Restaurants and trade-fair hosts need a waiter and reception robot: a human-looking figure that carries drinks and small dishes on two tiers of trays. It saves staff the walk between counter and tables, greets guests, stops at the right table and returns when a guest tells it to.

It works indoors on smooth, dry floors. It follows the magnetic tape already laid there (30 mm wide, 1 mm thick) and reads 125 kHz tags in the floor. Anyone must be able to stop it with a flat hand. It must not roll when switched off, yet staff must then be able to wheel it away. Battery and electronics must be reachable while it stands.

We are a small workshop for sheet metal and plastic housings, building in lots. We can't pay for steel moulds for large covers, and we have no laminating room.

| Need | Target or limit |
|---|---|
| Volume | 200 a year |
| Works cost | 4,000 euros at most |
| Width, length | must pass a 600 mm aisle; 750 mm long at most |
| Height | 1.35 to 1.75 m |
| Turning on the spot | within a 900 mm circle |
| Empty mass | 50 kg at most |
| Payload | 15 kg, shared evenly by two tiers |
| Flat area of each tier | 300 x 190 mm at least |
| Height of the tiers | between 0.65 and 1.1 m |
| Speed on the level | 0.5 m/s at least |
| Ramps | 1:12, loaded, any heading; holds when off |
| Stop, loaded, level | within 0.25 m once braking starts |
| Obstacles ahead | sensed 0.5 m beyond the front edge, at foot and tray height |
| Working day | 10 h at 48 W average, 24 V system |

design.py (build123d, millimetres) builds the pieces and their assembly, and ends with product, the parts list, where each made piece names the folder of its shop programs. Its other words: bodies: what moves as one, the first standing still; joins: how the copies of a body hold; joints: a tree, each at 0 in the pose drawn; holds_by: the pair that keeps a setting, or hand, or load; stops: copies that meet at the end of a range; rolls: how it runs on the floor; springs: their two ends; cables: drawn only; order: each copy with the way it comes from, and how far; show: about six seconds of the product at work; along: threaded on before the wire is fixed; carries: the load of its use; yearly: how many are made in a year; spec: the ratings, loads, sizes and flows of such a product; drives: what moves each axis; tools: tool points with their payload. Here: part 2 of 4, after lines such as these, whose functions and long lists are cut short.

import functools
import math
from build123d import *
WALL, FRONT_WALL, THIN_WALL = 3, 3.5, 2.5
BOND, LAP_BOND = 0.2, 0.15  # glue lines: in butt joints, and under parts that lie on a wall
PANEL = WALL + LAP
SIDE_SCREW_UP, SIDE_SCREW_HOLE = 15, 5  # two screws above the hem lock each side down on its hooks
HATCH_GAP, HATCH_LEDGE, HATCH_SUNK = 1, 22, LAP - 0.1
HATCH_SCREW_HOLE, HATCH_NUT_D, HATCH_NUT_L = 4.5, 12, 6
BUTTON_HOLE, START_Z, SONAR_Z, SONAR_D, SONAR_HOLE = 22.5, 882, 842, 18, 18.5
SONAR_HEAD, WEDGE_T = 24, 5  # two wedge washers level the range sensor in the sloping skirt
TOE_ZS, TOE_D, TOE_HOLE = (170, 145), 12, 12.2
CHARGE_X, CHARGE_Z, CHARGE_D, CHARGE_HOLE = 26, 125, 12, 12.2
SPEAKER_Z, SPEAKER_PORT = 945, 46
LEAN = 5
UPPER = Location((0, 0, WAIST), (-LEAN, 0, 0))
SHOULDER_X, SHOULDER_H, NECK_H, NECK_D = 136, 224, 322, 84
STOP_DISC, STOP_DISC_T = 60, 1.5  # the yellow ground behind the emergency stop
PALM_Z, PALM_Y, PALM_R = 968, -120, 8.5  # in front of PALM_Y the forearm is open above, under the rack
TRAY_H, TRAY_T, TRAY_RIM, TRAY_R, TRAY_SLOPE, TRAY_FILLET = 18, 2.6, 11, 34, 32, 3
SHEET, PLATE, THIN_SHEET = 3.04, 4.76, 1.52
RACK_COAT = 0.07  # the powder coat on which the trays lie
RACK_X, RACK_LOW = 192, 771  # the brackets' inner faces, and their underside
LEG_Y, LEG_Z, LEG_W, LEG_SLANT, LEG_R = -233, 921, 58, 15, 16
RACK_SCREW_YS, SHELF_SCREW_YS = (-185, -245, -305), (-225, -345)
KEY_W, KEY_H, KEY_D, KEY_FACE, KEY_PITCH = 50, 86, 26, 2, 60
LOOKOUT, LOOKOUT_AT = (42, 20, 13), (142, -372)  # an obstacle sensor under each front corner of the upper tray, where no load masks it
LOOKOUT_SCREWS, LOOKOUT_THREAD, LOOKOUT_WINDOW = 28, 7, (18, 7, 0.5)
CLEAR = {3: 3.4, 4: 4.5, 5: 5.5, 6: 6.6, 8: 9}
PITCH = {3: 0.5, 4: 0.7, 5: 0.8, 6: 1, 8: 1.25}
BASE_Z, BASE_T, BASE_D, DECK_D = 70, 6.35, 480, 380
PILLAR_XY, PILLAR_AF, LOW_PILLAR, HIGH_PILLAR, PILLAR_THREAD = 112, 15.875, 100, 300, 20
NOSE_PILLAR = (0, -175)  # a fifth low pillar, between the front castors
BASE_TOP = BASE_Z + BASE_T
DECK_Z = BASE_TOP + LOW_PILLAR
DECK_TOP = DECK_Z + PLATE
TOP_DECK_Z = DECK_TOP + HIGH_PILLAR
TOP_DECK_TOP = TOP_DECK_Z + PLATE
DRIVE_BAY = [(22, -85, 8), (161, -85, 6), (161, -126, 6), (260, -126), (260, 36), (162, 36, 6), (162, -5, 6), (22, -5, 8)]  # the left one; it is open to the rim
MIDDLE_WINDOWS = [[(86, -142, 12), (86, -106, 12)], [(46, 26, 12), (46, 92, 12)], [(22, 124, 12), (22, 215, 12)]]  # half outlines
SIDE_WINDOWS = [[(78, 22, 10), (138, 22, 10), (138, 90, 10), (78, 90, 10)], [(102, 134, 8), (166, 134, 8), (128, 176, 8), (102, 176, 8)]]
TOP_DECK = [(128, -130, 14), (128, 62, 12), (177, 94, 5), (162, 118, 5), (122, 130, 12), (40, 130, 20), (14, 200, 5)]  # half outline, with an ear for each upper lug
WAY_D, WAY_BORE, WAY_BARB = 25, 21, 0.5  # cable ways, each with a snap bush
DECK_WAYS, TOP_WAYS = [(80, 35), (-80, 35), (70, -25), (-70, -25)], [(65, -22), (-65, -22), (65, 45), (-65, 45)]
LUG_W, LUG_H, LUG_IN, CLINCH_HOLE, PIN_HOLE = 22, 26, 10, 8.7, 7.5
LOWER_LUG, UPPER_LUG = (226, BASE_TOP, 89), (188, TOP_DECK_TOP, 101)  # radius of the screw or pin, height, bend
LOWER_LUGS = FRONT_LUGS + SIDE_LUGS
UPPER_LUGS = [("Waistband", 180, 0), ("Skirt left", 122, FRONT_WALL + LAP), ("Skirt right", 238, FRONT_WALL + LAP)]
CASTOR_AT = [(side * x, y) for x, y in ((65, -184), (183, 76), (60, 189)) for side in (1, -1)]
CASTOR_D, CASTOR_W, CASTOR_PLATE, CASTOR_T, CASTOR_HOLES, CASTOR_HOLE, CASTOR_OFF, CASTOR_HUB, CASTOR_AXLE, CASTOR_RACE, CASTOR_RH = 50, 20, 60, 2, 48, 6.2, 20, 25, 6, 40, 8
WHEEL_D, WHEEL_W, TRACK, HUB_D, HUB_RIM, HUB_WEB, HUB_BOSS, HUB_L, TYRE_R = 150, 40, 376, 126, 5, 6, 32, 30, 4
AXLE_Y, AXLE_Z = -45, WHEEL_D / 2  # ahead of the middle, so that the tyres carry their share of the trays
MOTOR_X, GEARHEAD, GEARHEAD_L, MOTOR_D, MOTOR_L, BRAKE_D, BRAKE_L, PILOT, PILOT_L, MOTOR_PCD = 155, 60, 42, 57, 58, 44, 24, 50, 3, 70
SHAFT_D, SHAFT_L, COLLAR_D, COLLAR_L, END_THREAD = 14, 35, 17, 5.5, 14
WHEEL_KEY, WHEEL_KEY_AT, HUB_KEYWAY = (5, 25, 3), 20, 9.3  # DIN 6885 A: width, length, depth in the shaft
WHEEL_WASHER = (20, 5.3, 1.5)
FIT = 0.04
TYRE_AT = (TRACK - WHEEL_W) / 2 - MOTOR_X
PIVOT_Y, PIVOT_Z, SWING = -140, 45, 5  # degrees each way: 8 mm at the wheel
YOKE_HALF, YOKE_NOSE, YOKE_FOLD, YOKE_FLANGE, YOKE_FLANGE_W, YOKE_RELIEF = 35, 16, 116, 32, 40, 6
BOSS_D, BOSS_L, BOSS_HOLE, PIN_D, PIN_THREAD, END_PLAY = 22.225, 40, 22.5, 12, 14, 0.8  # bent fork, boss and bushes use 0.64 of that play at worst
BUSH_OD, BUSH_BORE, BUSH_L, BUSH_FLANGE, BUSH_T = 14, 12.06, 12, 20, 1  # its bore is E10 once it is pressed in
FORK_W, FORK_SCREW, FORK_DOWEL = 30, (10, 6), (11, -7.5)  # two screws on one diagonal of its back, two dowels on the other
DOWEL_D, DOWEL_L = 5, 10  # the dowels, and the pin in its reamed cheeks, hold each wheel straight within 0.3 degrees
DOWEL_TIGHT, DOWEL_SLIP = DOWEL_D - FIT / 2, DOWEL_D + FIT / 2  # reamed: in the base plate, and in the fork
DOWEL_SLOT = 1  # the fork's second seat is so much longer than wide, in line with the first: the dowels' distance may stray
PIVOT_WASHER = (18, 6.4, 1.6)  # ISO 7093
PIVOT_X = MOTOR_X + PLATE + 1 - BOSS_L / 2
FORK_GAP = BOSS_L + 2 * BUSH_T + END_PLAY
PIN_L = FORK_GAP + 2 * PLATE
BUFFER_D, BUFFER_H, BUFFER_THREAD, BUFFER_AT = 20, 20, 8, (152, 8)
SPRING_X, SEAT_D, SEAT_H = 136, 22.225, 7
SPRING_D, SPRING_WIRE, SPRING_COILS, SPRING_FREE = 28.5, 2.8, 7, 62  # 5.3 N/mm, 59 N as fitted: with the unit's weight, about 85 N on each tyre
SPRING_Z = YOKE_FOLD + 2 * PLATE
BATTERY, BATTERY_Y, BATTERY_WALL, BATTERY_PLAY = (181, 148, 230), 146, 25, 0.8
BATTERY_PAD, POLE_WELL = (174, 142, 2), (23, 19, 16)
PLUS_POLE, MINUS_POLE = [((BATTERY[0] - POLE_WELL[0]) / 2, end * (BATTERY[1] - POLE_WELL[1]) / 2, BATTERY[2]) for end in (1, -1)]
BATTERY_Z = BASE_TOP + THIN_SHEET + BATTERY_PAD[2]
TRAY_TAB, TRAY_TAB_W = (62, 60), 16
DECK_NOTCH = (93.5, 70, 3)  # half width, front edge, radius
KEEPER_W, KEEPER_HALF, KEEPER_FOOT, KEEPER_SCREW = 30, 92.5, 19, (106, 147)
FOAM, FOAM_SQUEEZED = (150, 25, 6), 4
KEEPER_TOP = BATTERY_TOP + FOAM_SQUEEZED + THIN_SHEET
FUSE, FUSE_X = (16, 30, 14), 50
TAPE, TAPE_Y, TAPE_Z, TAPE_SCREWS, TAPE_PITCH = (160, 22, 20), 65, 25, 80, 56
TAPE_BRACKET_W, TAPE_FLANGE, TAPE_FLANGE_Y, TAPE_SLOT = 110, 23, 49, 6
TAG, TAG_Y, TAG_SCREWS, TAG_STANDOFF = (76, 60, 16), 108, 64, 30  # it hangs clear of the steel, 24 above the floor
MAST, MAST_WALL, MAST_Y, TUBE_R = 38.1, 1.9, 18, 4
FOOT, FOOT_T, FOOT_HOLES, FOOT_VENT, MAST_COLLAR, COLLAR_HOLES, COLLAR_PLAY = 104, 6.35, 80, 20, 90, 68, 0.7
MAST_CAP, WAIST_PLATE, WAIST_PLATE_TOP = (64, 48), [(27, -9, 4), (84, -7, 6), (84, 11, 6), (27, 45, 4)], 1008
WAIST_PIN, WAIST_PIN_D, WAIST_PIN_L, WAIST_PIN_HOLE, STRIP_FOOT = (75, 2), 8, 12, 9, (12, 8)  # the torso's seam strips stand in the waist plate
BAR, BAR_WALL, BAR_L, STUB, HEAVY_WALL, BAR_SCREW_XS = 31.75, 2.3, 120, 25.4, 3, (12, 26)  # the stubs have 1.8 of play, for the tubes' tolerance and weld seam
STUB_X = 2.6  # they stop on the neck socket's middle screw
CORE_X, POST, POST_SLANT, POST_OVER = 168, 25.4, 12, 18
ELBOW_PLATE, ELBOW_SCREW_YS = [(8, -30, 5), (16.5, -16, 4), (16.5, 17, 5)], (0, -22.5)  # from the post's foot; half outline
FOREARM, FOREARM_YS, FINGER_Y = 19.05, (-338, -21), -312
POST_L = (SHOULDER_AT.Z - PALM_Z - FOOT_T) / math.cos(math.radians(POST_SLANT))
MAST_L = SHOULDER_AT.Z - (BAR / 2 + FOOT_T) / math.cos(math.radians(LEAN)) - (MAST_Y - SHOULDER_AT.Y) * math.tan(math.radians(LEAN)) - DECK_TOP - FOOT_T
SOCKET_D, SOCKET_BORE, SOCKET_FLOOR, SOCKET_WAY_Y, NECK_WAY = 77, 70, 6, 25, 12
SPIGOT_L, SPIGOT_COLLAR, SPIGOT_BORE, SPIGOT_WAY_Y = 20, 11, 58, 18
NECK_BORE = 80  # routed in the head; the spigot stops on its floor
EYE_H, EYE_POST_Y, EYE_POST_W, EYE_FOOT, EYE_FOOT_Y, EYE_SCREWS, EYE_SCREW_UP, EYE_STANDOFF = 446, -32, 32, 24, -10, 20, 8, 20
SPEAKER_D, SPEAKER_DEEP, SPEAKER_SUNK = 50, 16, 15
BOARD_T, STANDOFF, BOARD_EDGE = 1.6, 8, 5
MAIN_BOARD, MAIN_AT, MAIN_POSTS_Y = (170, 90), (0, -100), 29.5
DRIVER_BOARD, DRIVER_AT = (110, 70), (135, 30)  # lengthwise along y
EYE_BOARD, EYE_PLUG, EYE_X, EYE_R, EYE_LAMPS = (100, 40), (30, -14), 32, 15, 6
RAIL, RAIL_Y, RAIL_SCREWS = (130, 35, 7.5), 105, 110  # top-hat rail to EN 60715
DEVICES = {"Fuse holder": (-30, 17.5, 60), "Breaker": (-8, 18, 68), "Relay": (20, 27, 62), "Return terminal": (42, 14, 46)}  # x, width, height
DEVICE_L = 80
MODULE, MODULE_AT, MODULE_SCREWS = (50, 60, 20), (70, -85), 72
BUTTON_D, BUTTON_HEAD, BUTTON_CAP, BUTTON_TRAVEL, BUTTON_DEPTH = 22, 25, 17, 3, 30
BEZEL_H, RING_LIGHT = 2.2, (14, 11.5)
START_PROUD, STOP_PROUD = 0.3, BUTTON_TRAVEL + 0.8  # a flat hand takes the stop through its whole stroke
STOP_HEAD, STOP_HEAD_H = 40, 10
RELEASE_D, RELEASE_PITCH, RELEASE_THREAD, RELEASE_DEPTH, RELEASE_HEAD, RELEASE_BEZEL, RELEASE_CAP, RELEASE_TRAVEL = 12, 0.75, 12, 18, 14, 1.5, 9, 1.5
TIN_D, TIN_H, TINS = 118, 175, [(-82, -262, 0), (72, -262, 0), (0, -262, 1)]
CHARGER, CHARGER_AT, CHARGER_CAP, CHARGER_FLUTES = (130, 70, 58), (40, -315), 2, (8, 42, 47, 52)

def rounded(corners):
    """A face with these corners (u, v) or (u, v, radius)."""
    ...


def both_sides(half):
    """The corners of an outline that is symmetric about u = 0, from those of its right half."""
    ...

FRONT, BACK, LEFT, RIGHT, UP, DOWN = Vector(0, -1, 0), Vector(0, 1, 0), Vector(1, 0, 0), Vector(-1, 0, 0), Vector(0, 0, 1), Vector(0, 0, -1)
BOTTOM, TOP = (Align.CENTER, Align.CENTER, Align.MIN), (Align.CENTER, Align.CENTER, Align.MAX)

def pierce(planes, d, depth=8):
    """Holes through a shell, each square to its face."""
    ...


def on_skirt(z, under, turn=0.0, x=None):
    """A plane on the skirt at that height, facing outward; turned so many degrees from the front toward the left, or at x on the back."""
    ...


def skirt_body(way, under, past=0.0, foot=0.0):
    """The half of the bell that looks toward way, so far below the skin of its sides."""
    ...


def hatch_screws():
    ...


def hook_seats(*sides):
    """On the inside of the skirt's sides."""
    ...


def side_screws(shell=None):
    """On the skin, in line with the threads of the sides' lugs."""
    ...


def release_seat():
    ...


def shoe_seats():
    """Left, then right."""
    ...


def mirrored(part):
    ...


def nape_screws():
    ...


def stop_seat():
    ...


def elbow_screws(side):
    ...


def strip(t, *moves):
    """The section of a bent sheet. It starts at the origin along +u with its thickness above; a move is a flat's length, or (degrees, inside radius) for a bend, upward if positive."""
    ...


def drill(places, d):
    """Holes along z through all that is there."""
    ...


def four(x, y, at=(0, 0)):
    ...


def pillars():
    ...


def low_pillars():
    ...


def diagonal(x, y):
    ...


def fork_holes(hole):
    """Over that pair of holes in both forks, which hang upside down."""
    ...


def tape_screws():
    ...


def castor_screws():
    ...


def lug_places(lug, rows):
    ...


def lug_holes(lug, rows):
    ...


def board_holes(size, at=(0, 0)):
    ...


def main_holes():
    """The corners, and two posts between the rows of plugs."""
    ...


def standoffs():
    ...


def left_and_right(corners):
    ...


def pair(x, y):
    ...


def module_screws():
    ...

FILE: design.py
def top_deck_slot():
    return [(MAST / 2 + 1, MAST_Y + MAST / 2 + 1, 3), (-MAST / 2 - 1, MAST_Y + MAST / 2 + 1, 3), (-MAST / 2 - 1, -DECK_D), (MAST / 2 + 1, -DECK_D)]


def plate_holes(name):
    """The plain, the tapped and any reamed holes of a plate: {diameter: places}."""
    return {
        "base": ({CLEAR[8]: low_pillars(), CLEAR[6]: fork_holes(FORK_SCREW) + pair(*BUFFER_AT) + lug_holes(LOWER_LUG, LOWER_LUGS)},
                 {6: castor_screws(), 5: pair(*TRAY_TAB), 4: tape_screws() + pair(TAG_SCREWS / 2, TAG_Y)}, {DOWEL_TIGHT: fork_holes(FORK_DOWEL)}),
        "deck": ({CLEAR[8]: low_pillars() + four(FOOT_HOLES / 2, FOOT_HOLES / 2, (0, MAST_Y)), CLEAR[6]: pair(*BUFFER_AT) + pair(SPRING_X, AXLE_Y), WAY_D: DECK_WAYS}, {3: standoffs(), 5: pair(*KEEPER_SCREW)}),
        "top deck": ({CLEAR[8]: pillars(), CLEAR[6]: four(COLLAR_HOLES / 2, COLLAR_HOLES / 2, (0, MAST_Y)), WAY_D: TOP_WAYS}, {4: pair(RAIL_SCREWS / 2, RAIL_Y) + lug_holes(UPPER_LUG, UPPER_LUGS), 3: module_screws()}),
        "foot": ({CLEAR[8]: four(FOOT_HOLES / 2, FOOT_HOLES / 2), FOOT_VENT: [(0, 0)]}, {}),
        "collar": ({}, {6: four(COLLAR_HOLES / 2, COLLAR_HOLES / 2)}),
        "waist": ({WAIST_PIN_HOLE: pair(*WAIST_PIN)}, {}),
        "cap": ({}, {5: [(0, 0)]}),
        "elbow": ({}, {6: [(0, y) for y in ELBOW_SCREW_YS]}),
    }[name]


def plate(name, outline, t, openings=()):
    with BuildPart() as p:
        extrude(outline, t)
        for corners in openings:
            extrude(rounded(corners), t, mode=Mode.SUBTRACT)
        for holes in plate_holes(name):
            for d, places in holes.items():
                drill(places, d)
    return p.part


def square(size, radius):
    return [(x * size / 2, y * size / 2, radius) for x, y in ((1, -1), (1, 1), (-1, 1), (-1, -1))]


def make_base_plate():
    return plate("base", Circle(BASE_D / 2), BASE_T, [opening for left in (DRIVE_BAY, *SIDE_WINDOWS) for opening in left_and_right(left)] + [both_sides(half) for half in MIDDLE_WINDOWS])


def make_middle_deck():
    return plate("deck", Circle(DECK_D / 2), PLATE, [both_sides([DECK_NOTCH, (DECK_NOTCH[0], DECK_D)])])


def make_top_deck():
    return plate("top deck", rounded(both_sides(TOP_DECK)), PLATE, [top_deck_slot()])


def make_mast_foot():
    return plate("foot", rounded(square(FOOT, 8)), FOOT_T)


def mast_opening(y=0):
    """The mast is clamped into one corner of it for welding."""
    return [(u + COLLAR_PLAY / 2 - 0.05, y + v + COLLAR_PLAY / 2 - 0.05, r) for u, v, r in square(MAST + COLLAR_PLAY, TUBE_R)]


def make_mast_collar():
    return plate("collar", rounded(square(MAST_COLLAR, 8)), FOOT_T, [mast_opening()])


def make_waist_plate():
    return plate("waist", rounded(both_sides(WAIST_PLATE)), SHEET, [mast_opening(MAST_Y)])


def make_mast_cap():
    """It is welded to all four walls of the mast, and the shoulder bar to it along both sides."""
    return plate("cap", RectangleRounded(*MAST_CAP, 5), FOOT_T)


def make_elbow_plate():
    """It is welded under the post; the forearm tube is screwed to it from below."""
    return plate("elbow", rounded(both_sides(ELBOW_PLATE)), FOOT_T)


def battery_tray_sizes():
    """Half the flat floor, each way."""
    return [size / 2 + BATTERY_PLAY - THIN_SHEET for size in BATTERY[:2]]


def battery_tray_sides():
    """Direction, start of the bend, and half length."""
    half_w, half_d = battery_tray_sizes()
    return [(0, half_w, half_d - 6), (180, half_w, half_d - 6), (90, half_d, half_w - 6), (270, half_d, half_w / 2 - 6)]


def make_battery_tray():
    half_w, half_d = battery_tray_sizes()
    with BuildPart() as p:
        Box(2 * half_w - 2, 2 * half_d - 2, THIN_SHEET, align=BOTTOM)
        for turn, start, half in battery_tray_sides():
            side = Plane.XZ * Pos(start - 10, 0) * strip(THIN_SHEET, 10, (90, THIN_SHEET), BATTERY_WALL)
            extrude(side.rotate(Axis.Z, turn), half, both=True)
        with Locations(*pair(TRAY_TAB[0], TRAY_TAB[1] - BATTERY_Y + 4)):
            Box(TRAY_TAB_W, TRAY_TAB_W + 8, THIN_SHEET, align=BOTTOM)
        drill(pair(TRAY_TAB[0], TRAY_TAB[1] - BATTERY_Y), CLEAR[5])
    return p.part


def make_battery_pad():
    with BuildPart() as p:
        with BuildSketch():
            RectangleRounded(*BATTERY_PAD[:2], 4)
        extrude(amount=BATTERY_PAD[2])
    return p.part


def keeper_moves():
    """From the end of one foot, over the battery, to the end of the other."""
    up, down, leg = (90, THIN_SHEET), (-90, THIN_SHEET), KEEPER_TOP - DECK_TOP - 4 * THIN_SHEET
    return [KEEPER_FOOT, up, leg, down, 2 * (KEEPER_HALF - THIN_SHEET), down, leg, up, KEEPER_FOOT]


def keeper_reach():
    return KEEPER_HALF + 2 * THIN_SHEET + KEEPER_FOOT


def make_battery_keeper():
    """Its feet lie on z = 0."""
    with BuildPart() as p:
        extrude(Plane.XZ * Pos(-keeper_reach(), 0) * strip(THIN_SHEET, *keeper_moves()), KEEPER_W / 2, both=True)
        drill(pair(KEEPER_SCREW[0], 0), CLEAR[6])
    return p.part


def tape_bracket_moves():
    return [TAPE_FLANGE - THIN_SHEET, (90, THIN_SHEET), BASE_Z - TAPE_Z - 2 * THIN_SHEET]


def tape_slots():
    return pair(TAPE_PITCH / 2, BASE_Z - TAPE_Z - TAPE[2] / 2 - 2)


def make_tape_bracket():
    """Upside down: the flange lies on z = 0, and the web's outer face on y = 0."""
    with BuildPart() as p:
        extrude(Plane.YZ * Pos(-TAPE_FLANGE - THIN_SHEET, 0) * strip(THIN_SHEET, *tape_bracket_moves()), TAPE_BRACKET_W / 2, both=True)
        drill(pair(TAPE_SCREWS / 2, TAPE_FLANGE_Y - TAPE_Y), CLEAR[4])
        with BuildSketch(Plane.XZ):
            with Locations(*tape_slots()):
                SlotCenterToCenter(TAPE_SLOT, CLEAR[4], rotation=90)
        extrude(amount=5, both=True, mode=Mode.SUBTRACT)
    return p.part


def lug_moves(lug):
    """From the inner end of a lug's foot to the top of the flange that lies against the skirt."""
    radius, z, angle = lug
    rise, reach = SHEET * 2 * (1 - math.cos(math.radians(angle))), SHEET * 2 * math.sin(math.radians(angle))
    wall = -on_skirt(z + rise, PANEL + FRONT_WALL + 0.1).origin.Y
    return [math.sqrt(wall ** 2 - (LUG_W / 2) ** 2) - radius + LUG_IN - reach, (angle, SHEET), LUG_H]


def skirt_lug(lug, hole):
    """Its hole lies at the origin, and the skirt toward +x."""
    with BuildPart() as p:
        extrude(Plane.XZ * Pos(-LUG_IN, 0) * strip(SHEET, *lug_moves(lug)), LUG_W / 2, both=True)
        drill([(0, 0)], hole)
    return p.part


def lug_thread():
    """On the outer face of a lower lug's flange."""
    foot, (angle, radius), _ = lug_moves(LOWER_LUG)
    outward, up = DOWN.rotate(Axis.Y, -angle), LEFT.rotate(Axis.Y, -angle)
    return Plane(Vector(foot - LUG_IN, 0, SHEET + radius) + outward * (SHEET + radius) + up * SIDE_SCREW_UP, x_dir=BACK, z_dir=outward)


def make_lower_lug():
    with BuildPart() as p:
        add(skirt_lug(LOWER_LUG, CLINCH_HOLE))
        pierce([lug_thread()], 4, 2 * SHEET)
    return p.part


def make_upper_lug():
    """It drops over the head of a cap screw in the top deck."""
    return skirt_lug(UPPER_LUG, PIN_HOLE)


def eye_bracket_moves():
    return [EYE_FOOT, (90, SHEET), EYE_H + EYE_SCREW_UP + 8 - NECK_H - SPIGOT_COLLAR - 2 * SHEET]


def make_eye_bracket():
    """Its foot lies on z = 0, and its front face on y = 0."""
    with BuildPart() as p:
        extrude(Plane((0, EYE_FOOT + 2 * SHEET, 0), x_dir=FRONT, z_dir=RIGHT) * strip(SHEET, *eye_bracket_moves()), EYE_POST_W / 2, both=True)
        drill(pair(EYE_SCREWS / 2, EYE_FOOT_Y - EYE_POST_Y), CLEAR[3])
        pierce([Plane(seat.origin - Vector(0, EYE_POST_Y, NECK_H + SPIGOT_COLLAR), z_dir=FRONT) for seat in eye_seats()], 3)
    return p.part


# ================================================================ turned and milled pieces
def turned(profile):
    """The solid of revolution about z with this outline (radius, z)."""
    with BuildPart() as p:
        with BuildSketch(Plane.XZ):
            add(rounded(profile))
        revolve(axis=Axis.Z)
    return p.part


def tapped(plane, d, depth):
    """A blind thread that runs into the plane, with its tap hole."""
    with Locations(plane):
        Cylinder(d / 2, depth, align=TOP, mode=Mode.SUBTRACT)
        Cylinder(round(d - PITCH[d] + 0.01, 1) / 2, depth + 4 * PITCH[d], align=TOP, mode=Mode.SUBTRACT)


def keyway(key, shaft_d, z):
    """The seat of a parallel key, on the +y side of a shaft along z."""
    with BuildSketch() as seat:
        SlotOverall(key[1], key[0])
    extrude(Plane((0, shaft_d / 2 - key[2], z), x_dir=UP, z_dir=BACK) * seat.sketch, 10, mode=Mode.SUBTRACT)


def pillar(length):
    with BuildPart() as p:
        with BuildSketch():
            RegularPolygon(PILLAR_AF / 2, 6, major_radius=False)
        extrude(amount=length)
        tapped(Plane.XY.offset(length), 8, PILLAR_THREAD)
        tapped(-Plane.XY, 8, PILLAR_THREAD)
    return p.part


def make_low_pillar():
    return pillar(LOW_PILLAR)


def make_high_pillar():
    return pillar(HIGH_PILLAR)


def pin_profile():
    r = (PIN_D - FIT) / 2
    return [(r - 0.6, PIN_L), (r, PIN_L - 0.6), (r, 0.6), (r - 0.6, 0)]


def make_pivot_pin():
    with BuildPart() as p:
        add(turned([(0, PIN_L), *pin_profile(), (0, 0)]))
        tapped(Plane.XY.offset(PIN_L), 6, PIN_THREAD)
        tapped(-Plane.XY, 6, PIN_THREAD)
    return p.part


def make_spring_seat():
    return ring(SEAT_D, 6, 0, SEAT_H)


def make_spring():
    with BuildPart() as p:
        Cylinder(SPRING_D / 2, DECK_Z - SPRING_Z, align=BOTTOM)
        drill([(0, 0)], SPRING_D - 2 * SPRING_WIRE)
    return p.part


def motor_screws():
    return four(*[MOTOR_PCD / 2 * math.sqrt(0.5)] * 2)


def swung(y, z, degrees):
    """Where a point (y, z) of a yoke comes to lie when that swings so far upward."""
    return tuple(Vector(PIVOT_Y, PIVOT_Z) + Vector(y - PIVOT_Y, z - PIVOT_Z).rotate(Axis.Z, degrees))[:2]


def yoke_outline(top):
    """From the side (y, z), with the spring's flange standing up as far as top. Its tail lies between the two buffers, and meets each flat."""
    front, back, half, foot = AXLE_Y - YOKE_HALF, AXLE_Y + YOKE_HALF - 1, YOKE_FLANGE_W / 2, YOKE_FOLD - YOKE_RELIEF
    low, high, (near, far) = BASE_TOP + BUFFER_H, DECK_Z - BUFFER_H, (BUFFER_AT[1] + s * (BUFFER_D / 2 + 4) for s in (-1, 1))
    return [(PIVOT_Y - YOKE_NOSE, PIVOT_Z + YOKE_NOSE, YOKE_NOSE - 1), (PIVOT_Y - YOKE_NOSE, PIVOT_Z - YOKE_NOSE, YOKE_NOSE - 1), (back, AXLE_Z - YOKE_HALF - 1, 8),
            (*swung(near, low, SWING), 3), (*swung(far, low, SWING), 4), (*swung(far, high, -SWING), 4), (*swung(near, high, -SWING), 4),
            (AXLE_Y + half + YOKE_RELIEF, YOKE_FOLD + YOKE_RELIEF, 4), (AXLE_Y + half + YOKE_RELIEF, foot, 2.5), (AXLE_Y + half, foot, 2.5), (AXLE_Y + half, top), (AXLE_Y - half, top),
            (AXLE_Y - half, foot, 3), (front, foot, 8), (front, PIVOT_Z + YOKE_NOSE, 6)]


def yoke_holes():
    return {BOSS_HOLE: [(PIVOT_Y, PIVOT_Z)], PILOT + 0.3: [(AXLE_Y, AXLE_Z)], CLEAR[5]: [(AXLE_Y + y, AXLE_Z + z) for y, z in motor_screws()]}


@functools.cache
def make_left_yoke():
    with BuildPart() as p:
        with BuildSketch(Plane.YZ.offset(MOTOR_X)):
            add(rounded(yoke_outline(YOKE_FOLD)))
            for d, places in yoke_holes().items():
                with Locations(*places):
                    Circle(d / 2, mode=Mode.SUBTRACT)
        extrude(amount=PLATE)
        extrude(Plane((MOTOR_X + PLATE, AXLE_Y, YOKE_FOLD), x_dir=UP, z_dir=FRONT) * strip(PLATE, (90, PLATE), YOKE_FLANGE), YOKE_FLANGE_W / 2, both=True)
        drill([(SPRING_X, AXLE_Y)], CLEAR[6])
    return p.part


def make_right_yoke():
    return mirrored(make_left_yoke())


def make_yoke_boss():
    """It is reamed once it is welded into the yoke's nose."""
    return ring(BOSS_D, BUSH_OD, 0, BOSS_L)


def fork_moves():
    cheek = BASE_Z - PIVOT_Z + FORK_W / 2 - 2 * PLATE
    return [cheek, (90, PLATE), FORK_GAP - 2 * PLATE, (90, PLATE), cheek]


def dowel_slot(width=DOWEL_SLIP):
    x, y = FORK_DOWEL
    with BuildSketch(mode=Mode.PRIVATE) as slot:
        with Locations((-x, -y)):
            SlotCenterToCenter(DOWEL_SLOT, width, rotation=math.degrees(math.atan2(y, x)))
    return slot.sketch


def make_pivot_fork():
    """Upside down: its back lies on z = 0, and the pin runs along x."""
    with BuildPart() as p:
        extrude(Plane((-PIN_L / 2, 0, BASE_Z - PIVOT_Z + FORK_W / 2), x_dir=DOWN, z_dir=FRONT) * strip(PLATE, *fork_moves()), FORK_W / 2, both=True)
        drill(diagonal(*FORK_SCREW), 6)
        drill([FORK_DOWEL], DOWEL_SLIP)
        extrude(dowel_slot(), PLATE, mode=Mode.SUBTRACT)
        pierce([Plane((0, 0, BASE_Z - PIVOT_Z), z_dir=LEFT)], PIN_D, PIN_L)
    return p.part


def socket_profiles():
    """Outside and inside, from the mouth."""
    floor = SHOULDER_H + BAR / 2
    return ([(SOCKET_D / 2 - 0.5, NECK_H), (SOCKET_D / 2, NECK_H - 0.5), (SOCKET_D / 2, floor + 1), (SOCKET_D / 2 - 1, floor)],
            [(SOCKET_BORE / 2 + 0.8, NECK_H), (SOCKET_BORE / 2, NECK_H - 0.8), (SOCKET_BORE / 2, floor + SOCKET_FLOOR, 2), (0, floor + SOCKET_FLOOR)])


def socket_holes():
    return {CLEAR[6]: [(s * x, 0) for s in (1, -1) for x in BAR_SCREW_XS], CLEAR[5]: [(0, 0)], NECK_WAY: [(0, SOCKET_WAY_Y)]}


def make_neck_socket():
    outside, inside = socket_profiles()
    with BuildPart() as p:
        add(turned([*inside[::-1], *outside, (0, outside[-1][1])]))
        for d, places in socket_holes().items():
            drill(places, d)
        pierce(nape_screws(), CLEAR[3], 9)
    return p.part


def eye_seats():
    return [Plane((x, EYE_POST_Y, z), x_dir=LEFT, z_dir=FRONT) for x, z in pair(EYE_SCREWS / 2, EYE_H + EYE_SCREW_UP)]


def spigot_profiles():
    """Outside and inside, from the open lower end."""
    plug, collar, low, high = SOCKET_BORE / 2 - 0.2, NECK_BORE / 2 - LAP_BOND, NECK_H - SPIGOT_L, NECK_H + SPIGOT_COLLAR
    return ([(plug - 1, low), (plug, low + 1), (plug, NECK_H), (collar, NECK_H), (collar, high - 0.3), (collar - 0.3, high)],
            [(SPIGOT_BORE / 2 + 0.5, low), (SPIGOT_BORE / 2, low + 0.5), (SPIGOT_BORE / 2, high - SOCKET_FLOOR, 2), (0, high - SOCKET_FLOOR)])


def make_neck_spigot():
    outside, inside = spigot_profiles()
    with BuildPart() as p:
        add(turned([*inside[::-1], *outside, (0, outside[-1][1])]))
        drill([(0, SPIGOT_WAY_Y)], NECK_WAY)
        drill(pair(EYE_SCREWS / 2, EYE_FOOT_Y), 3)
        pierce(nape_screws(), 3, 15)
    return p.part


# ================================================================ mast and arm steel
def tube(size, wall, low, high, low_mitre=0.0, high_mitre=0.0):
    """A square tube along z. A mitre lengthens its +y side at the top, and shortens it at the bottom."""
    with BuildPart() as p:
        with BuildSketch(Plane.XY.offset(low - size)):
            RectangleRounded(size, size, TUBE_R)
            RectangleRounded(size - 2 * wall, size - 2 * wall, TUBE_R - wall, mode=Mode.SUBTRACT)
        extrude(amount=high - low + 2 * size)
        split(bisect_by=Plane((0, 0, low), z_dir=UP.rotate(Axis.X, low_mitre)))
        split(bisect_by=Plane((0, 0, high), z_dir=UP.rotate(Axis.X, high_mitre)), keep=Keep.BOTTOM)
    return p.part


def tube_with_holes(size, wall, length, holes):
    """Holes {diameter: places} through both walls, along y; a thread is tapped through both in one pass."""
    with BuildPart() as p:
        add(tube(size, wall, 0, length))
        for d, zs in holes.items():
            pierce([Plane((0, 0, z), z_dir=BACK) for z in zs], d, size)
    return p.part


BAR_HOLES = {CLEAR[6]: [BAR_L / 2 + s * x for s in (1, -1) for x in BAR_SCREW_XS], CLEAR[5]: [BAR_L / 2]}
STUB_L, STUB_HOLES = CORE_X - POST / 2 - STUB_X, [x - STUB_X for x in BAR_SCREW_XS]
FOREARM_L, FOREARM_HOLES = FOREARM_YS[1] - FOREARM_YS[0], [FOREARM_YS[1] - y for y in RACK_SCREW_YS]
ELBOW_HOLES = [FOREARM_YS[1] - y for _, y in elbow_screws(1)]


def make_mast():
    return tube(MAST, MAST_WALL, 0, MAST_L, high_mitre=-LEAN)


def make_shoulder_bar():
    return tube_with_holes(BAR, BAR_WALL, BAR_L, BAR_HOLES)


def make_arm_stub():
    return tube_with_holes(STUB, HEAVY_WALL, STUB_L, {6: STUB_HOLES})


def make_arm_post():
    return tube(POST, MAST_WALL, -POST_L, POST_OVER, low_mitre=POST_SLANT)


def make_forearm_tube():
    return tube_with_holes(FOREARM, HEAVY_WALL, FOREARM_L, {4: FOREARM_HOLES, CLEAR[6]: ELBOW_HOLES})


# ================================================================ loudspeaker seat
def speaker_seat():
    return on_skirt(SPEAKER_Z, PANEL).offset(-SPEAKER_SUNK)

def make_speaker_ring():
    """z = 0 is the seat of the loudspeaker's rim; the far end follows the inside of the skirt."""
    with BuildPart() as p:
        with Locations((0, 0, -3)):
            Cylinder(SPEAKER_D / 2 + 3, SPEAKER_SUNK + 3, align=BOTTOM)
        Cylinder(SPEAKER_D / 2 + BOND, 3, align=TOP, mode=Mode.SUBTRACT)
        drill([(0, 0)], SPEAKER_PORT)
        add(speaker_seat().to_local_coords(skirt_body(FRONT, PANEL + FRONT_WALL + 0.15)), mode=Mode.INTERSECT)
    return p.part


# ================================================================ boards
def board(size, holes):
    with BuildPart() as p:
        with BuildSketch():
            RectangleRounded(*size, 3)
        extrude(amount=BOARD_T)
        drill(holes, 3.2)
    return p.part


def make_main_board():
    return board(MAIN_BOARD, main_holes())


def make_driver_board():
    return board(DRIVER_BOARD, board_holes(DRIVER_BOARD))


def make_eye_board():
    return board(EYE_BOARD, pair(EYE_SCREWS / 2, EYE_SCREW_UP))


# ================================================================ bought parts
def socket(af, z, depth):
    with BuildSketch(Plane.XY.offset(z)) as hexagon:
        RegularPolygon(af / 2, 6, major_radius=False)
    extrude(hexagon.sketch, -depth, mode=Mode.SUBTRACT)


@functools.cache
def cap_screw(d, length):
    head, af = {4: (7, 3), 5: (8.5, 4), 6: (10, 5), 8: (13, 6)}[d]
    with BuildPart() as p:
        add(turned([(0, -length), (0.4 * d, -length), (d / 2, 0.1 * d - length), (d / 2, 0), (head / 2, 0), (head / 2, 0.9 * d), (head / 2 - 0.1 * d, d), (0, d)]))
        socket(af, d, 0.55 * d)
    return p.part


def hexagon_screw(d, length, af, head_h):
    """ISO 4017, threaded up to its head."""
    with BuildPart() as p:
        with BuildSketch():
            RegularPolygon(af / 2, 6, major_radius=False)
        extrude(amount=head_h)
        add(turned([(0, 0), (af / 2, 0), (0.58 * af, 0.1 * d), (0.58 * af, head_h - 0.1 * d), (af / 2, head_h), (0, head_h)]), mode=Mode.INTERSECT)
        add(turned([(0, -length), (0.4 * d, -length), (d / 2, 0.1 * d - length), (d / 2, 0), (0, 0)]))
    return p.part


@functools.cache
def button_screw(d, length):
    head, af = {3: (5.7, 2), 4: (7.6, 2.5), 5: (9.5, 3), 6: (10.5, 4)}[d]
    with BuildPart() as p:
        add(turned([(0, -length), (0.4 * d, -length), (d / 2, 0.1 * d - length), (d / 2, 0), (head / 2, 0), (head / 2, 0.1 * d), (0.62 * d, 0.44 * d, 0.5 * d), (0.39 * d, 0.55 * d), (0, 0.55 * d)]))
        socket(af, 0.55 * d, 0.35 * d)
    return p.part


@functools.cache
def countersunk_screw(d, length):
    with BuildPart() as p:
        add(turned([(0, -length), (0.4 * d, -length), (d / 2, 0.1 * d - length), (d / 2, -0.62 * d), (1.12 * d, 0), (0, 0)]))
        socket({3: 2, 4: 2.5}[d], 0, 0.37 * d)
    return p.part


def ring(outside, bore, low, high):
    return turned([(bore / 2, low), (outside / 2, low), (outside / 2, high), (bore / 2, high)])


def nut(af, bore, low, high):
    with BuildPart() as p:
        with BuildSketch(Plane.XY.offset(low)):
            RegularPolygon(af / 2, 6, major_radius=False)
            Circle(bore / 2, mode=Mode.SUBTRACT)
        extrude(amount=high - low)
    return p.part


def set_screw(d, length):
    with BuildPart() as p:
        add(turned([(0, -length), (0.38 * d, -length), (d / 2, 0.12 * d - length), (d / 2, 0), (0, 0)]))
        socket(d / 2, 0, d / 2)
    return p.part


def standoff(length, d=3):
    """Male and female; its shoulder lies on z = 0."""
    with BuildPart() as p:
        add(nut({3: 5.5, 4: 7}[d], d, 0, length))
        Cylinder(d / 2, 6, align=TOP)
        Cylinder(d / 2, length - 2 * d, align=BOTTOM)
    return p.part


def make_dowel():
    with BuildPart() as p:
        Cylinder(DOWEL_D / 2, DOWEL_L, align=BOTTOM)
        chamfer(p.edges().filter_by(GeomType.CIRCLE), DOWEL_D / 10)
    return p.part


def parallel_key(key):
    with BuildPart() as p:
        with BuildSketch():
            SlotOverall(key[1], key[0])
        extrude(amount=key[0])
    return p.part


def make_bush():
    return turned([(BUSH_BORE / 2, BUSH_T), (BUSH_FLANGE / 2, BUSH_T), (BUSH_FLANGE / 2, 0), ((BUSH_OD + FIT) / 2, 0), ((BUSH_OD + FIT) / 2, BUSH_T - BUSH_L + 0.8), (BUSH_OD / 2 - 0.3, BUSH_T - BUSH_L), (BUSH_BORE / 2, BUSH_T - BUSH_L)])


def make_cable_bush():
    """Its flange lies on z = 0; the slit barrel springs out under the deck."""
    r, bore, catch = WAY_D / 2 - 0.2, WAY_BORE / 2, -PLATE - 0.2
    with BuildPart() as p:
        add(turned([(bore, 1.5, 1), (r + 1.7, 1.5), (r + 1.7, 0), (r, 0), (r, catch), (WAY_D / 2 + WAY_BARB, catch), (r - 0.3, catch - 3), (bore + 0.6, catch - 3), (bore + 0.6, -0.5), (bore, 0)]))
        with PolarLocations(0, 4, 0, 180):
            Box(2 * WAY_D, 1.5, 10, align=TOP, mode=Mode.SUBTRACT)
    return p.part


def make_clinch_nut():
    return turned([(3, 4), (5.5, 4), (5.5, 0), (CLINCH_HOLE / 2, 0), (CLINCH_HOLE / 2, -0.9), (3, -0.9)])


def make_lock_nut():
    with BuildPart() as p:
        add(nut(13, 8, 0, 6.8))
        add(turned([(4, 6.8), (6.1, 6.8), (5.2, 9.2), (4, 9.2)]))
    return p.part


def make_hatch_nut():
    """Its base is bonded at z = 0."""
    return turned([(2, 0), (HATCH_NUT_D / 2, 0), (HATCH_NUT_D / 2, -1.2), (3.5, -1.2), (3.5, -HATCH_NUT_L), (2, -HATCH_NUT_L)])


def make_buffer():
    with BuildPart() as p:
        Cylinder(BUFFER_D / 2, BUFFER_H, align=TOP)
        Cylinder(3, BUFFER_THREAD, align=TOP, mode=Mode.SUBTRACT)
    return p.part


def make_gear_motor():
    """The gearhead's face lies on z = 0."""
    with BuildPart() as p:
        extrude(rounded(square(GEARHEAD, 4)), -GEARHEAD_L)
        Cylinder(MOTOR_D / 2, GEARHEAD_L + MOTOR_L, align=TOP)
        chamfer(p.edges().sort_by(Axis.Z)[0], 2)
        Cylinder(BRAKE_D / 2, GEARHEAD_L + MOTOR_L + BRAKE_L, align=TOP)
        Cylinder((PILOT - FIT) / 2, PILOT_L, align=BOTTOM)
        with Locations((0, MOTOR_D / 2, 16 - GEARHEAD_L - MOTOR_L)):  # socket for phases and Hall sensors
            Box(22, 12, 14)
        with Locations(*motor_screws()):
            Cylinder(2.5, 20, mode=Mode.SUBTRACT)
        Cylinder(COLLAR_D / 2 + 0.05, 60, mode=Mode.SUBTRACT)
    return p.part


def make_gear_motor_shaft():
    with BuildPart() as p:
        add(turned([(0, -29.9), (COLLAR_D / 2, -29.9), (COLLAR_D / 2, COLLAR_L), (SHAFT_D / 2, COLLAR_L), (SHAFT_D / 2, SHAFT_L - 0.5), (SHAFT_D / 2 - 0.5, SHAFT_L), (0, SHAFT_L)]))
        keyway(WHEEL_KEY, SHAFT_D, WHEEL_KEY_AT)
        tapped(Plane.XY.offset(SHAFT_L), 5, END_THREAD)
    return p.part


def make_wheel_hub():
    """Boss, web and rim; z = 0 is the gearhead's face."""
    bore, boss, rim, web = (SHAFT_D + FIT / 2) / 2, HUB_BOSS / 2, HUB_D / 2 - HUB_RIM, TYRE_AT + (WHEEL_W - HUB_WEB) / 2
    with BuildPart() as p:
        add(turned([(bore, COLLAR_L), (boss, COLLAR_L), (boss, web, 3), (rim, web, 3), (rim, TYRE_AT), (HUB_D / 2, TYRE_AT), (HUB_D / 2, TYRE_AT + WHEEL_W), (rim, TYRE_AT + WHEEL_W),
                    (rim, web + HUB_WEB, 3), (boss, web + HUB_WEB), (boss, COLLAR_L + HUB_L), (bore, COLLAR_L + HUB_L)]))
        Box(WHEEL_KEY[0], HUB_KEYWAY, 2 * WHEEL_W, align=(Align.CENTER, Align.MIN, Align.MIN), mode=Mode.SUBTRACT)
    return p.part


def make_tyre():
    """The tread is crowned a little toward its middle."""
    return turned([(HUB_D / 2, 0), (WHEEL_D / 2 - 0.5, 0, TYRE_R), (WHEEL_D / 2, WHEEL_W / 2), (WHEEL_D / 2 - 0.5, WHEEL_W, TYRE_R), (HUB_D / 2, WHEEL_W)])


def make_castor_plate():
    floor = 2 * CASTOR_T + CASTOR_RH
    with BuildPart() as p:
        extrude(rounded(square(CASTOR_PLATE, 5)), -CASTOR_T)
        drill(four(CASTOR_HOLES / 2, CASTOR_HOLES / 2), CASTOR_HOLE)
        add(turned([(0, -1), (14.4, -1), (14.4, -CASTOR_T), (18.4, -5.6), (4, -5.6), (4, -floor - 0.2), (5.8, -floor - 0.2), (3.6, -floor - 2), (0, -floor - 2)]))  # upper race and king pin
    return p.part


def make_castor_fork():
    top, axle = -CASTOR_T - CASTOR_RH, CASTOR_D / 2 - BASE_Z
    with BuildPart() as p:
        with BuildSketch(Plane.YZ):
            with Locations((0, top - BASE_Z)):
                RectangleRounded(CASTOR_HUB + 2 * CASTOR_T, 2 * BASE_Z, 2.5 * CASTOR_T)
                RectangleRounded(CASTOR_HUB, 2 * BASE_Z - 2 * CASTOR_T, 1.5 * CASTOR_T, mode=Mode.SUBTRACT)
        extrude(amount=2 * CASTOR_D, both=True)
        cheek = rounded([(CASTOR_RACE / 2, top), (-CASTOR_RACE / 2, top), (-CASTOR_OFF - 12, axle - 8, 6), (-CASTOR_OFF + 5, axle - 8, 6), (CASTOR_RACE / 2, top - CASTOR_RH)])
        extrude(Plane.XZ * cheek, CASTOR_D, both=True, mode=Mode.INTERSECT)
        with Locations((0, 0, top)):  # lower race
            Cone(CASTOR_RACE / 2, 0.46 * CASTOR_RACE, 0.5 * CASTOR_RH, align=BOTTOM)
            Cylinder(4.1, 3 * CASTOR_RH, mode=Mode.SUBTRACT)
        with Locations(Location((-CASTOR_OFF, 0, axle), (90, 0, 0))):
            Cylinder(CASTOR_AXLE / 2, CASTOR_HUB + 2 * CASTOR_T + CASTOR_AXLE)
    return p.part


def make_castor_wheel():
    """About its own axle, z."""
    r, w = CASTOR_D / 2, CASTOR_W / 2
    half = [(CASTOR_AXLE / 2 + 0.1, CASTOR_HUB / 2 - 0.2), (7.4, CASTOR_HUB / 2 - 0.2), (7.4, 4), (16.5, 4), (16.5, w), (r, w, 3)]
    return turned(half + [(c[0], -c[1], *c[2:]) for c in reversed(half)])


def box_unit(size, radius=3):
    """A cased unit that stands on z = 0."""
    with BuildPart() as p:
        with BuildSketch():
            RectangleRounded(size[0], size[1], radius)
        extrude(amount=size[2])
    return p.part


def make_battery():
    """Each pole stands in an insulated well at a corner of the lid, at the end that holds the BMS."""
    with BuildPart() as p:
        add(box_unit(BATTERY, 4))
        with Locations(PLUS_POLE, MINUS_POLE):
            Box(*POLE_WELL, align=TOP, mode=Mode.SUBTRACT)
            Box(12, 2, POLE_WELL[2], align=TOP)
    return p.part


def make_tape_sensor():
    """Its back, with two tapped holes, lies on z = 0."""
    with BuildPart() as p:
        add(box_unit((TAPE[0], TAPE[2], TAPE[1])))
        with Locations(*pair(TAPE_PITCH / 2, 0)):
            Cylinder(2, 8, align=BOTTOM, mode=Mode.SUBTRACT)
    return p.part


def make_tag_reader():
    with BuildPart() as p:
        add(box_unit((TAG[0], TAG[1], 4)))
        add(box_unit((TAG_SCREWS - 14, TAG[1], TAG[2])))
        drill(pair(TAG_SCREWS / 2, 0), CLEAR[4])
    return p.part


def make_module():
    with BuildPart() as p:
        add(box_unit(MODULE))
        add(box_unit((20, MODULE_SCREWS + 10, 3)))
        drill([(0, s * MODULE_SCREWS / 2) for s in (1, -1)], CLEAR[3])
    return p.part


def make_rail():
    with BuildPart() as p:
        extrude(Plane.YZ * rounded(both_sides([(13.5, 0), (13.5, RAIL[2] - 1), (RAIL[1] / 2, RAIL[2] - 1), (RAIL[1] / 2, RAIL[2]), (12.5, RAIL[2]), (12.5, 1)])), RAIL[0] / 2, both=True)
        drill(pair(RAIL_SCREWS / 2, 0), 5.2)
    return p.part


def rail_device(name):
    """z = 0 is the rail's top; two hooks reach round its lips."""
    _, width, height = DEVICES[name]
    with BuildPart() as p:
        side = [(RAIL[1] / 2, 0), (RAIL[1] / 2, -1), (RAIL[1] / 2 - 2, -1), (RAIL[1] / 2 - 2, -4), (DEVICE_L / 2, -4), (DEVICE_L / 2, 42), (22.5, 42), (22.5, height)]
        extrude(Plane.YZ * rounded(both_sides(side)), width / 2, both=True)
        with Locations((0, 6, height)):  # lever, fuse drawer or test key
            Box(width - 6, 9, 12)
    return p.part


def make_button_body():
    with BuildPart() as p:
        add(turned([(0, -BUTTON_DEPTH), (BUTTON_D / 2 - 1, -BUTTON_DEPTH), (BUTTON_D / 2 - 1, -16), (BUTTON_D / 2, -16), (BUTTON_D / 2, 0), (BUTTON_HEAD / 2, 0), (BUTTON_HEAD / 2, 1.4), (BUTTON_HEAD / 2 - 0.8, BEZEL_H),
                    (BUTTON_CAP / 2 + 0.1, BEZEL_H), (BUTTON_CAP / 2 + 0.1, -0.3 - BUTTON_TRAVEL), (0, -0.3 - BUTTON_TRAVEL)]))
        with Locations(*[(x, y, -BUTTON_DEPTH) for x, y in ((-5.5, 0), (0, 0), (5.5, 0), (0, -5.5), (0, 5.5))]):
            Box(0.5, 2.8, 7, align=TOP)
    return p.part


def button_cap(proud):
    """With the groove of its ring light."""
    top, (outer, inner) = BEZEL_H + proud, (d / 2 for d in RING_LIGHT)
    return turned([(0, -0.3), (BUTTON_CAP / 2, -0.3), (BUTTON_CAP / 2, top, 0.25), (outer, top), (outer, top - 0.3), (inner, top - 0.3), (inner, top), (0, top)])


def make_stop_cap():
    """A mushroom head on the stem of a plain cap."""
    low, high = BEZEL_H + STOP_PROUD, BEZEL_H + STOP_PROUD + STOP_HEAD_H
    return turned([(0, -0.3), (BUTTON_CAP / 2, -0.3), (BUTTON_CAP / 2, low), (STOP_HEAD / 2, low, 1), (STOP_HEAD / 2, high, 5), (0, high)])


def make_release_body():
    r, head, well, floor = RELEASE_D / 2, RELEASE_HEAD / 2, RELEASE_CAP / 2 + 0.1, -0.3 - RELEASE_TRAVEL
    with BuildPart() as p:
        add(turned([(0, -RELEASE_DEPTH), (r - 0.8, -RELEASE_DEPTH), (r - 0.8, -RELEASE_THREAD), (r, -RELEASE_THREAD), (r, 0), (head, 0), (head, RELEASE_BEZEL, 0.6), (well, RELEASE_BEZEL), (well, floor), (0, floor)]))
        with Locations(*[(x, y, -RELEASE_DEPTH) for x, y in pair(2.5, 0)]):
            Box(0.5, 2, 5, align=TOP)
    return p.part


def make_release_cap():
    return turned([(0, -0.3), (RELEASE_CAP / 2, -0.3), (RELEASE_CAP / 2, RELEASE_BEZEL + START_PROUD, 0.25), (0, RELEASE_BEZEL + START_PROUD)])


def make_tray_sensor():
    """It hangs under z = 0, and looks toward -y."""
    with BuildPart() as p:
        add(Pos(0, 0, -LOOKOUT[2]) * box_unit(LOOKOUT))
        fillet(p.faces().sort_by(Axis.Z)[0].edges(), 1.5)
        with Locations(*pair(LOOKOUT_SCREWS / 2, 0)):
            Cylinder(1.5, LOOKOUT_THREAD, align=TOP, mode=Mode.SUBTRACT)
        with BuildSketch(Plane((0, -LOOKOUT[1] / 2, -LOOKOUT[2] / 2), x_dir=LEFT, z_dir=FRONT)):
            SlotOverall(*LOOKOUT_WINDOW[:2])
        extrude(amount=-LOOKOUT_WINDOW[2], mode=Mode.SUBTRACT)
    return p.part


def panel_barrel(d, head, length, eye):
    """A sensor or socket with a threaded barrel; its head seats on z = 0."""
    return turned([(0, -length), (d / 2, -length), (d / 2, 0), (head / 2, 0), (head / 2, 1.5), (head / 2 - 1, 2.5), (eye / 2, 2.5), (eye / 2, 1), (0, 1)])


def make_speaker():
    """Its rim lies on z = 0, and the sound goes to +z."""
    r = SPEAKER_D / 2
    return turned([(0, -5), (7, -6), (r - 3, -1), (r - 3, 0), (r, 0), (r, -3), (r - 2, -3), (12, -9), (12, -SPEAKER_DEEP), (0, -SPEAKER_DEEP)])


def make_key_case():
    with BuildPart() as p:
        add(box_unit((KEY_W, KEY_H, KEY_D - KEY_FACE), 2))
        with Locations(*[(0, s * KEY_PITCH / 2) for s in (1, -1)]):
            Cylinder(1.5, 7, align=BOTTOM, mode=Mode.SUBTRACT)
    return p.part


def make_key_face():
    with BuildPart() as p:
        add(box_unit((KEY_W, KEY_H, KEY_FACE), 2))
        with Locations((0, 6, KEY_FACE)):  # the sensing window
            Cylinder(13, 0.8, mode=Mode.SUBTRACT)
    return p.part


def make_tube_plug():
    with BuildPart() as p:
        add(box_unit((FOREARM, FOREARM, 4), TUBE_R))
        extrude(rounded(square(FOREARM - 2 * HEAVY_WALL - 2, 1)), -11)
        for z in (-3, -6.5, -10):  # its soft ribs are 0.5 larger than the bore, and are drawn as they sit in it
            extrude(Pos(0, 0, z) * rounded(square(FOREARM - 2 * HEAVY_WALL + FIT, 1.5)), -1)
    return p.part


def make_tin():
    r = TIN_D / 2
    return turned([(0, 0), (r, 0), (r, TIN_H - 16), (r + 2, TIN_H - 16), (r + 2, TIN_H, 2), (0, TIN_H)])


def make_charger():
    """A fluted case between two end caps."""
    length, depth, height = CHARGER
    with BuildPart() as p:
        add(box_unit(CHARGER, 1))
        with Locations(*[(0, side * depth / 2, z) for side in (1, -1) for z in CHARGER_FLUTES]):
            Box(length - 2 * CHARGER_CAP, 2, 2, mode=Mode.SUBTRACT)
    return p.part


# ================================================================ where each copy stands
def facing(x, y, z, way=UP, across=None):
    return Plane((x, y, z), x_dir=across, z_dir=way).location


def on(z, places, way=UP):
    return [facing(x, y, z, way, LEFT) for x, y in places]


def along_axles(station=0):
    return [drive * Pos(0, 0, station) for drive in DRIVES]


def along_pivots(*stations):
    """Left, then right: so far from the middle of the pivot, and facing away from it."""
    return [facing(s * (PIVOT_X + x), PIVOT_Y, PIVOT_Z, LEFT * s * math.copysign(1, x)) for s in SIDES for x in stations]


def behind(seat, wall, radius, af):
    """A panel nut whose corners bear on the hollow side of a shell."""
    return seat * Pos(0, 0, -wall - (af / math.sqrt(3)) ** 2 / (2 * radius))


SIDES = (1, -1)
DRIVES = [facing(s * MOTOR_X, AXLE_Y, AXLE_Z, LEFT * s, BACK * s) for s in SIDES]
CASTORS = [Location((x, y, BASE_Z), (0, 0, -90)) for x, y in CASTOR_AT]
CASTOR_AXLES = [castor * Location((-CASTOR_OFF, 0, CASTOR_D / 2 - BASE_Z), (90, 0, 0)) for castor in CASTORS]
TAPE_ENDS = [Location((0, AXLE_Y, 0), (0, 0, turn)) for turn in (0, 180)]
PACK = Pos(0, BATTERY_Y, BATTERY_Z)
BOARD_Z = DECK_TOP + STANDOFF
MAIN = Pos(*MAIN_AT, BOARD_Z)
DRIVERS = [Location((s * DRIVER_AT[0], DRIVER_AT[1], BOARD_Z), (0, 0, -90 * s)) for s in SIDES]
EYES = UPPER * facing(0, EYE_POST_Y - EYE_STANDOFF, EYE_H, FRONT, LEFT)
RAIL_TOP = TOP_DECK_TOP + RAIL[2]
SHOULDERS = UPPER * Pos(0, 0, SHOULDER_H)
KEYS = [facing(s * (RACK_X + SHEET), LEG_Y, LEG_Z, LEFT * s, (BACK * s).rotate(Axis.X, -LEG_SLANT)) for s in SIDES]
BUTTONS = [on_skirt(START_Z, PANEL).offset(0.1).location, UPPER * stop_seat().offset(BOND + STOP_DISC_T + 0.1).location]
RELEASE = release_seat().offset(0.1).location
SONAR = facing(*(on_skirt(SONAR_Z, PANEL).origin + FRONT * (WEDGE_T + 0.05)), FRONT, LEFT)
BEHIND_SONAR = SONAR * Pos(0, 0, -2 * WEDGE_T - (FRONT_WALL + 0.65) / on_skirt(SONAR_Z, PANEL).z_dir.dot(FRONT))
CHARGE = on_skirt(CHARGE_Z, 0, x=CHARGE_X).location
TOES = [on_skirt(z, PANEL).location for z in TOE_ZS]
SHOES = [seat.location for seat in shoe_seats()]
UPPER_SEAT, LOWER_SEAT = PALM_Z + 2 * SHEET, RACK_LOW + 2 * SHEET
UPPER_FACE, LOWER_FACE = UPPER_SEAT + RACK_COAT + TRAY_T, LOWER_SEAT + RACK_COAT + TRAY_T
HERE = [Location()]

PLACES = {
    "Base plate": [Pos(0, 0, BASE_Z)],
    "Castor plate": CASTORS,
    "Castor fork": CASTORS,
    "Castor wheel": CASTOR_AXLES,
    "Castor screw": on(BASE_Z - CASTOR_T, castor_screws(), DOWN),
    "Tape bracket": [end * Location((0, -TAPE_Y, BASE_Z), (180, 0, 0)) for end in TAPE_ENDS],
    "Tape sensor": [end * facing(0, -TAPE_Y, TAPE_Z + TAPE[2] / 2, FRONT, LEFT) for end in TAPE_ENDS],
    "Tape sensor screw": [end * facing(x, y, TAPE_Z + TAPE[2] / 2, BACK) for end in TAPE_ENDS for x, y in pair(TAPE_PITCH / 2, THIN_SHEET - TAPE_Y)],
    "Tape bracket screw": on(BASE_Z - THIN_SHEET, tape_screws(), DOWN),
    "Tag standoff": on(BASE_Z, pair(TAG_SCREWS / 2, TAG_Y), DOWN),
    "Tag reader": on(BASE_Z - TAG_STANDOFF, [(0, TAG_Y)], DOWN),
    "Tag reader screw": on(BASE_Z - TAG_STANDOFF - 4, pair(TAG_SCREWS / 2, TAG_Y), DOWN),
    "Low pillar": on(BASE_TOP, low_pillars()),
    "Pillar screw": on(BASE_Z, low_pillars(), DOWN) + on(DECK_TOP, [NOSE_PILLAR]) + on(TOP_DECK_TOP, pillars()),
    "Battery tray": [Pos(0, BATTERY_Y, BASE_TOP)],
    "Tray screw": on(BASE_TOP + THIN_SHEET, pair(*TRAY_TAB)),
    "Battery pad": [Pos(0, BATTERY_Y, BASE_TOP + THIN_SHEET)],
    "Battery": [PACK],
    "Battery keeper": [Pos(0, KEEPER_SCREW[1], DECK_TOP)],
    "Keeper foam": [Pos(0, KEEPER_SCREW[1], KEEPER_TOP - THIN_SHEET - FOAM[2])],
    "Keeper screw": on(DECK_TOP + THIN_SHEET, pair(*KEEPER_SCREW)),
    "Link fuse": [Pos(FUSE_X, KEEPER_SCREW[1], KEEPER_TOP)],
    "Charging fuse": [Pos(-FUSE_X, KEEPER_SCREW[1], KEEPER_TOP)],
    "Charging plug": [Location((0, KEEPER_SCREW[1], KEEPER_TOP), (0, 0, 90))],
    **dict.fromkeys(("Left yoke", "Right yoke"), HERE),
    "Yoke boss": [place * Pos(0, 0, -BOSS_L) for place in along_pivots(BOSS_L / 2)],
    "Pivot bush": along_pivots(BOSS_L / 2, -BOSS_L / 2),
    "Pivot pin": [place * Pos(0, 0, -PIN_L) for place in along_pivots(PIN_L / 2)],
    "Pivot fork": on(BASE_Z, pair(PIVOT_X, PIVOT_Y), DOWN),
    "Pivot washer": along_pivots(PIN_L / 2, -PIN_L / 2),
    "Pivot screw": along_pivots(PIN_L / 2 + PIVOT_WASHER[2], -PIN_L / 2 - PIVOT_WASHER[2]),
    "Fork dowel": on(BASE_TOP - DOWEL_L, fork_holes(FORK_DOWEL)),
    "Fork screw": on(BASE_TOP, fork_holes(FORK_SCREW)),
    "Gear motor": along_axles(),
    "Gear motor shaft": along_axles(),
    "Motor screw": [drive * Pos(x, y, PLATE) for drive in DRIVES for x, y in motor_screws()],
    "Wheel key": [drive * facing(0, SHAFT_D / 2 - WHEEL_KEY[2], WHEEL_KEY_AT, BACK, UP) for drive in DRIVES],
    "Wheel hub": along_axles(),
    "Tyre": along_axles(TYRE_AT),
    "Wheel washer": along_axles(COLLAR_L + HUB_L),
    "Wheel screw": along_axles(COLLAR_L + HUB_L + WHEEL_WASHER[2]),
    "Spring seat": on(SPRING_Z, pair(SPRING_X, AXLE_Y)) + on(DECK_Z, pair(SPRING_X, AXLE_Y), DOWN),
    "Seat screw": on(SPRING_Z - PLATE, pair(SPRING_X, AXLE_Y), DOWN) + on(DECK_TOP, pair(SPRING_X, AXLE_Y)),
    "Suspension spring": on(SPRING_Z, pair(SPRING_X, AXLE_Y)),
    "Middle deck": [Pos(0, 0, DECK_Z)],
    "Buffer": on(DECK_Z, pair(*BUFFER_AT)) + on(BASE_TOP, pair(*BUFFER_AT), DOWN),
    "Buffer screw": on(DECK_TOP, pair(*BUFFER_AT)) + on(BASE_Z, pair(*BUFFER_AT), DOWN),
    "Stud": on(DECK_TOP + 15, pillars()),
    "High pillar": on(DECK_TOP, pillars()),
    "Standoff": on(DECK_TOP, standoffs()),
    "Main board": [MAIN],
    "Driver board": DRIVERS,
    "Board screw": on(BOARD_Z + BOARD_T, standoffs()) + [EYES * Pos(x, y, BOARD_T) for x, y in pair(EYE_SCREWS / 2, EYE_SCREW_UP)],
    "Mast foot": [Pos(0, MAST_Y, DECK_TOP)],
    "Mast": [Pos(0, MAST_Y, DECK_TOP + FOOT_T)],
    "Mast collar": [Pos(0, MAST_Y, TOP_DECK_TOP)],
    "Waist plate": [Pos(0, 0, WAIST_PLATE_TOP - SHEET)],
    "Mast cap": [SHOULDERS * Pos(0, 0, -BAR / 2 - FOOT_T)],
    "Shoulder bar": [SHOULDERS * facing(-BAR_L / 2, 0, 0, LEFT, BACK)],
    "Mast screw": on(DECK_TOP + FOOT_T, four(FOOT_HOLES / 2, FOOT_HOLES / 2, (0, MAST_Y))),
    "Mast nut": on(DECK_Z, four(FOOT_HOLES / 2, FOOT_HOLES / 2, (0, MAST_Y)), DOWN),
    "Top deck": [Pos(0, 0, TOP_DECK_Z)],
    "Cable bush": on(DECK_TOP, DECK_WAYS) + on(TOP_DECK_TOP, TOP_WAYS),
    "Collar screw": on(TOP_DECK_Z, four(COLLAR_HOLES / 2, COLLAR_HOLES / 2, (0, MAST_Y)), DOWN),
    "Mounting rail": [Pos(0, RAIL_Y, TOP_DECK_TOP)],
    "Rail screw": on(TOP_DECK_TOP + 1, pair(RAIL_SCREWS / 2, RAIL_Y)),
    **{name: [Pos(x, RAIL_Y, RAIL_TOP)] for name, (x, _, _) in DEVICES.items()},
    "Radio module": [Pos(*MODULE_AT, TOP_DECK_TOP)],
    "Voice module": [Pos(-MODULE_AT[0], MODULE_AT[1], TOP_DECK_TOP)],
    "Module screw": on(TOP_DECK_TOP + 3, module_screws()),
    **dict.fromkeys(("Skirt front", "Waistband", "Skirt left", "Skirt right", "Back strip", "Hatch", "Left arm", "Right arm", "Left shoulder", "Right shoulder", "Left bracket", "Right bracket"), HERE),
    "Waist strip": [Rot(0, 0, 0), Rot(0, 0, 180)],
    "Side hook": [seat.location for seat in hook_seats(*SIDES)],
    "Side screw": [seat.location for seat in side_screws()],
    "Hatch screw": [seat.offset(0.05).location for seat in hatch_screws()],
    "Hatch nut": [seat.offset(HATCH_SUNK - PANEL - FRONT_WALL - LAP_BOND).location for seat in hatch_screws()],
    "Lower lug": lug_places(LOWER_LUG, LOWER_LUGS),
    "Lug nut": [place * Pos(0, 0, SHEET) for place in lug_places(LOWER_LUG, LOWER_LUGS)],
    "Skirt screw": on(BASE_Z, lug_holes(LOWER_LUG, LOWER_LUGS), DOWN),
    "Upper lug": lug_places(UPPER_LUG, UPPER_LUGS),
    "Lug pin": on(TOP_DECK_TOP, lug_holes(UPPER_LUG, UPPER_LUGS)),
    "Button body": BUTTONS[:1],
    "Button cap": BUTTONS[:1],
    "Button nut": [behind(BUTTONS[0], FRONT_WALL + 0.1, 113, BUTTON_HEAD)],
    "Stop body": BUTTONS[1:],
    "Stop cap": BUTTONS[1:],
    "Stop nut": [behind(BUTTONS[1], WALL + BOND + STOP_DISC_T + 0.17, 180, BUTTON_HEAD)],
    "Stop disc": [UPPER],
    "Release body": [RELEASE],
    "Release cap": [RELEASE],
    "Release nut": [behind(RELEASE, FRONT_WALL + 0.1, 95, RELEASE_HEAD)],
    "Range sensor": [SONAR],
    "Sensor wedge": [SONAR, BEHIND_SONAR * Rot(180, 0, 0)],
    "Range sensor nut": [BEHIND_SONAR],
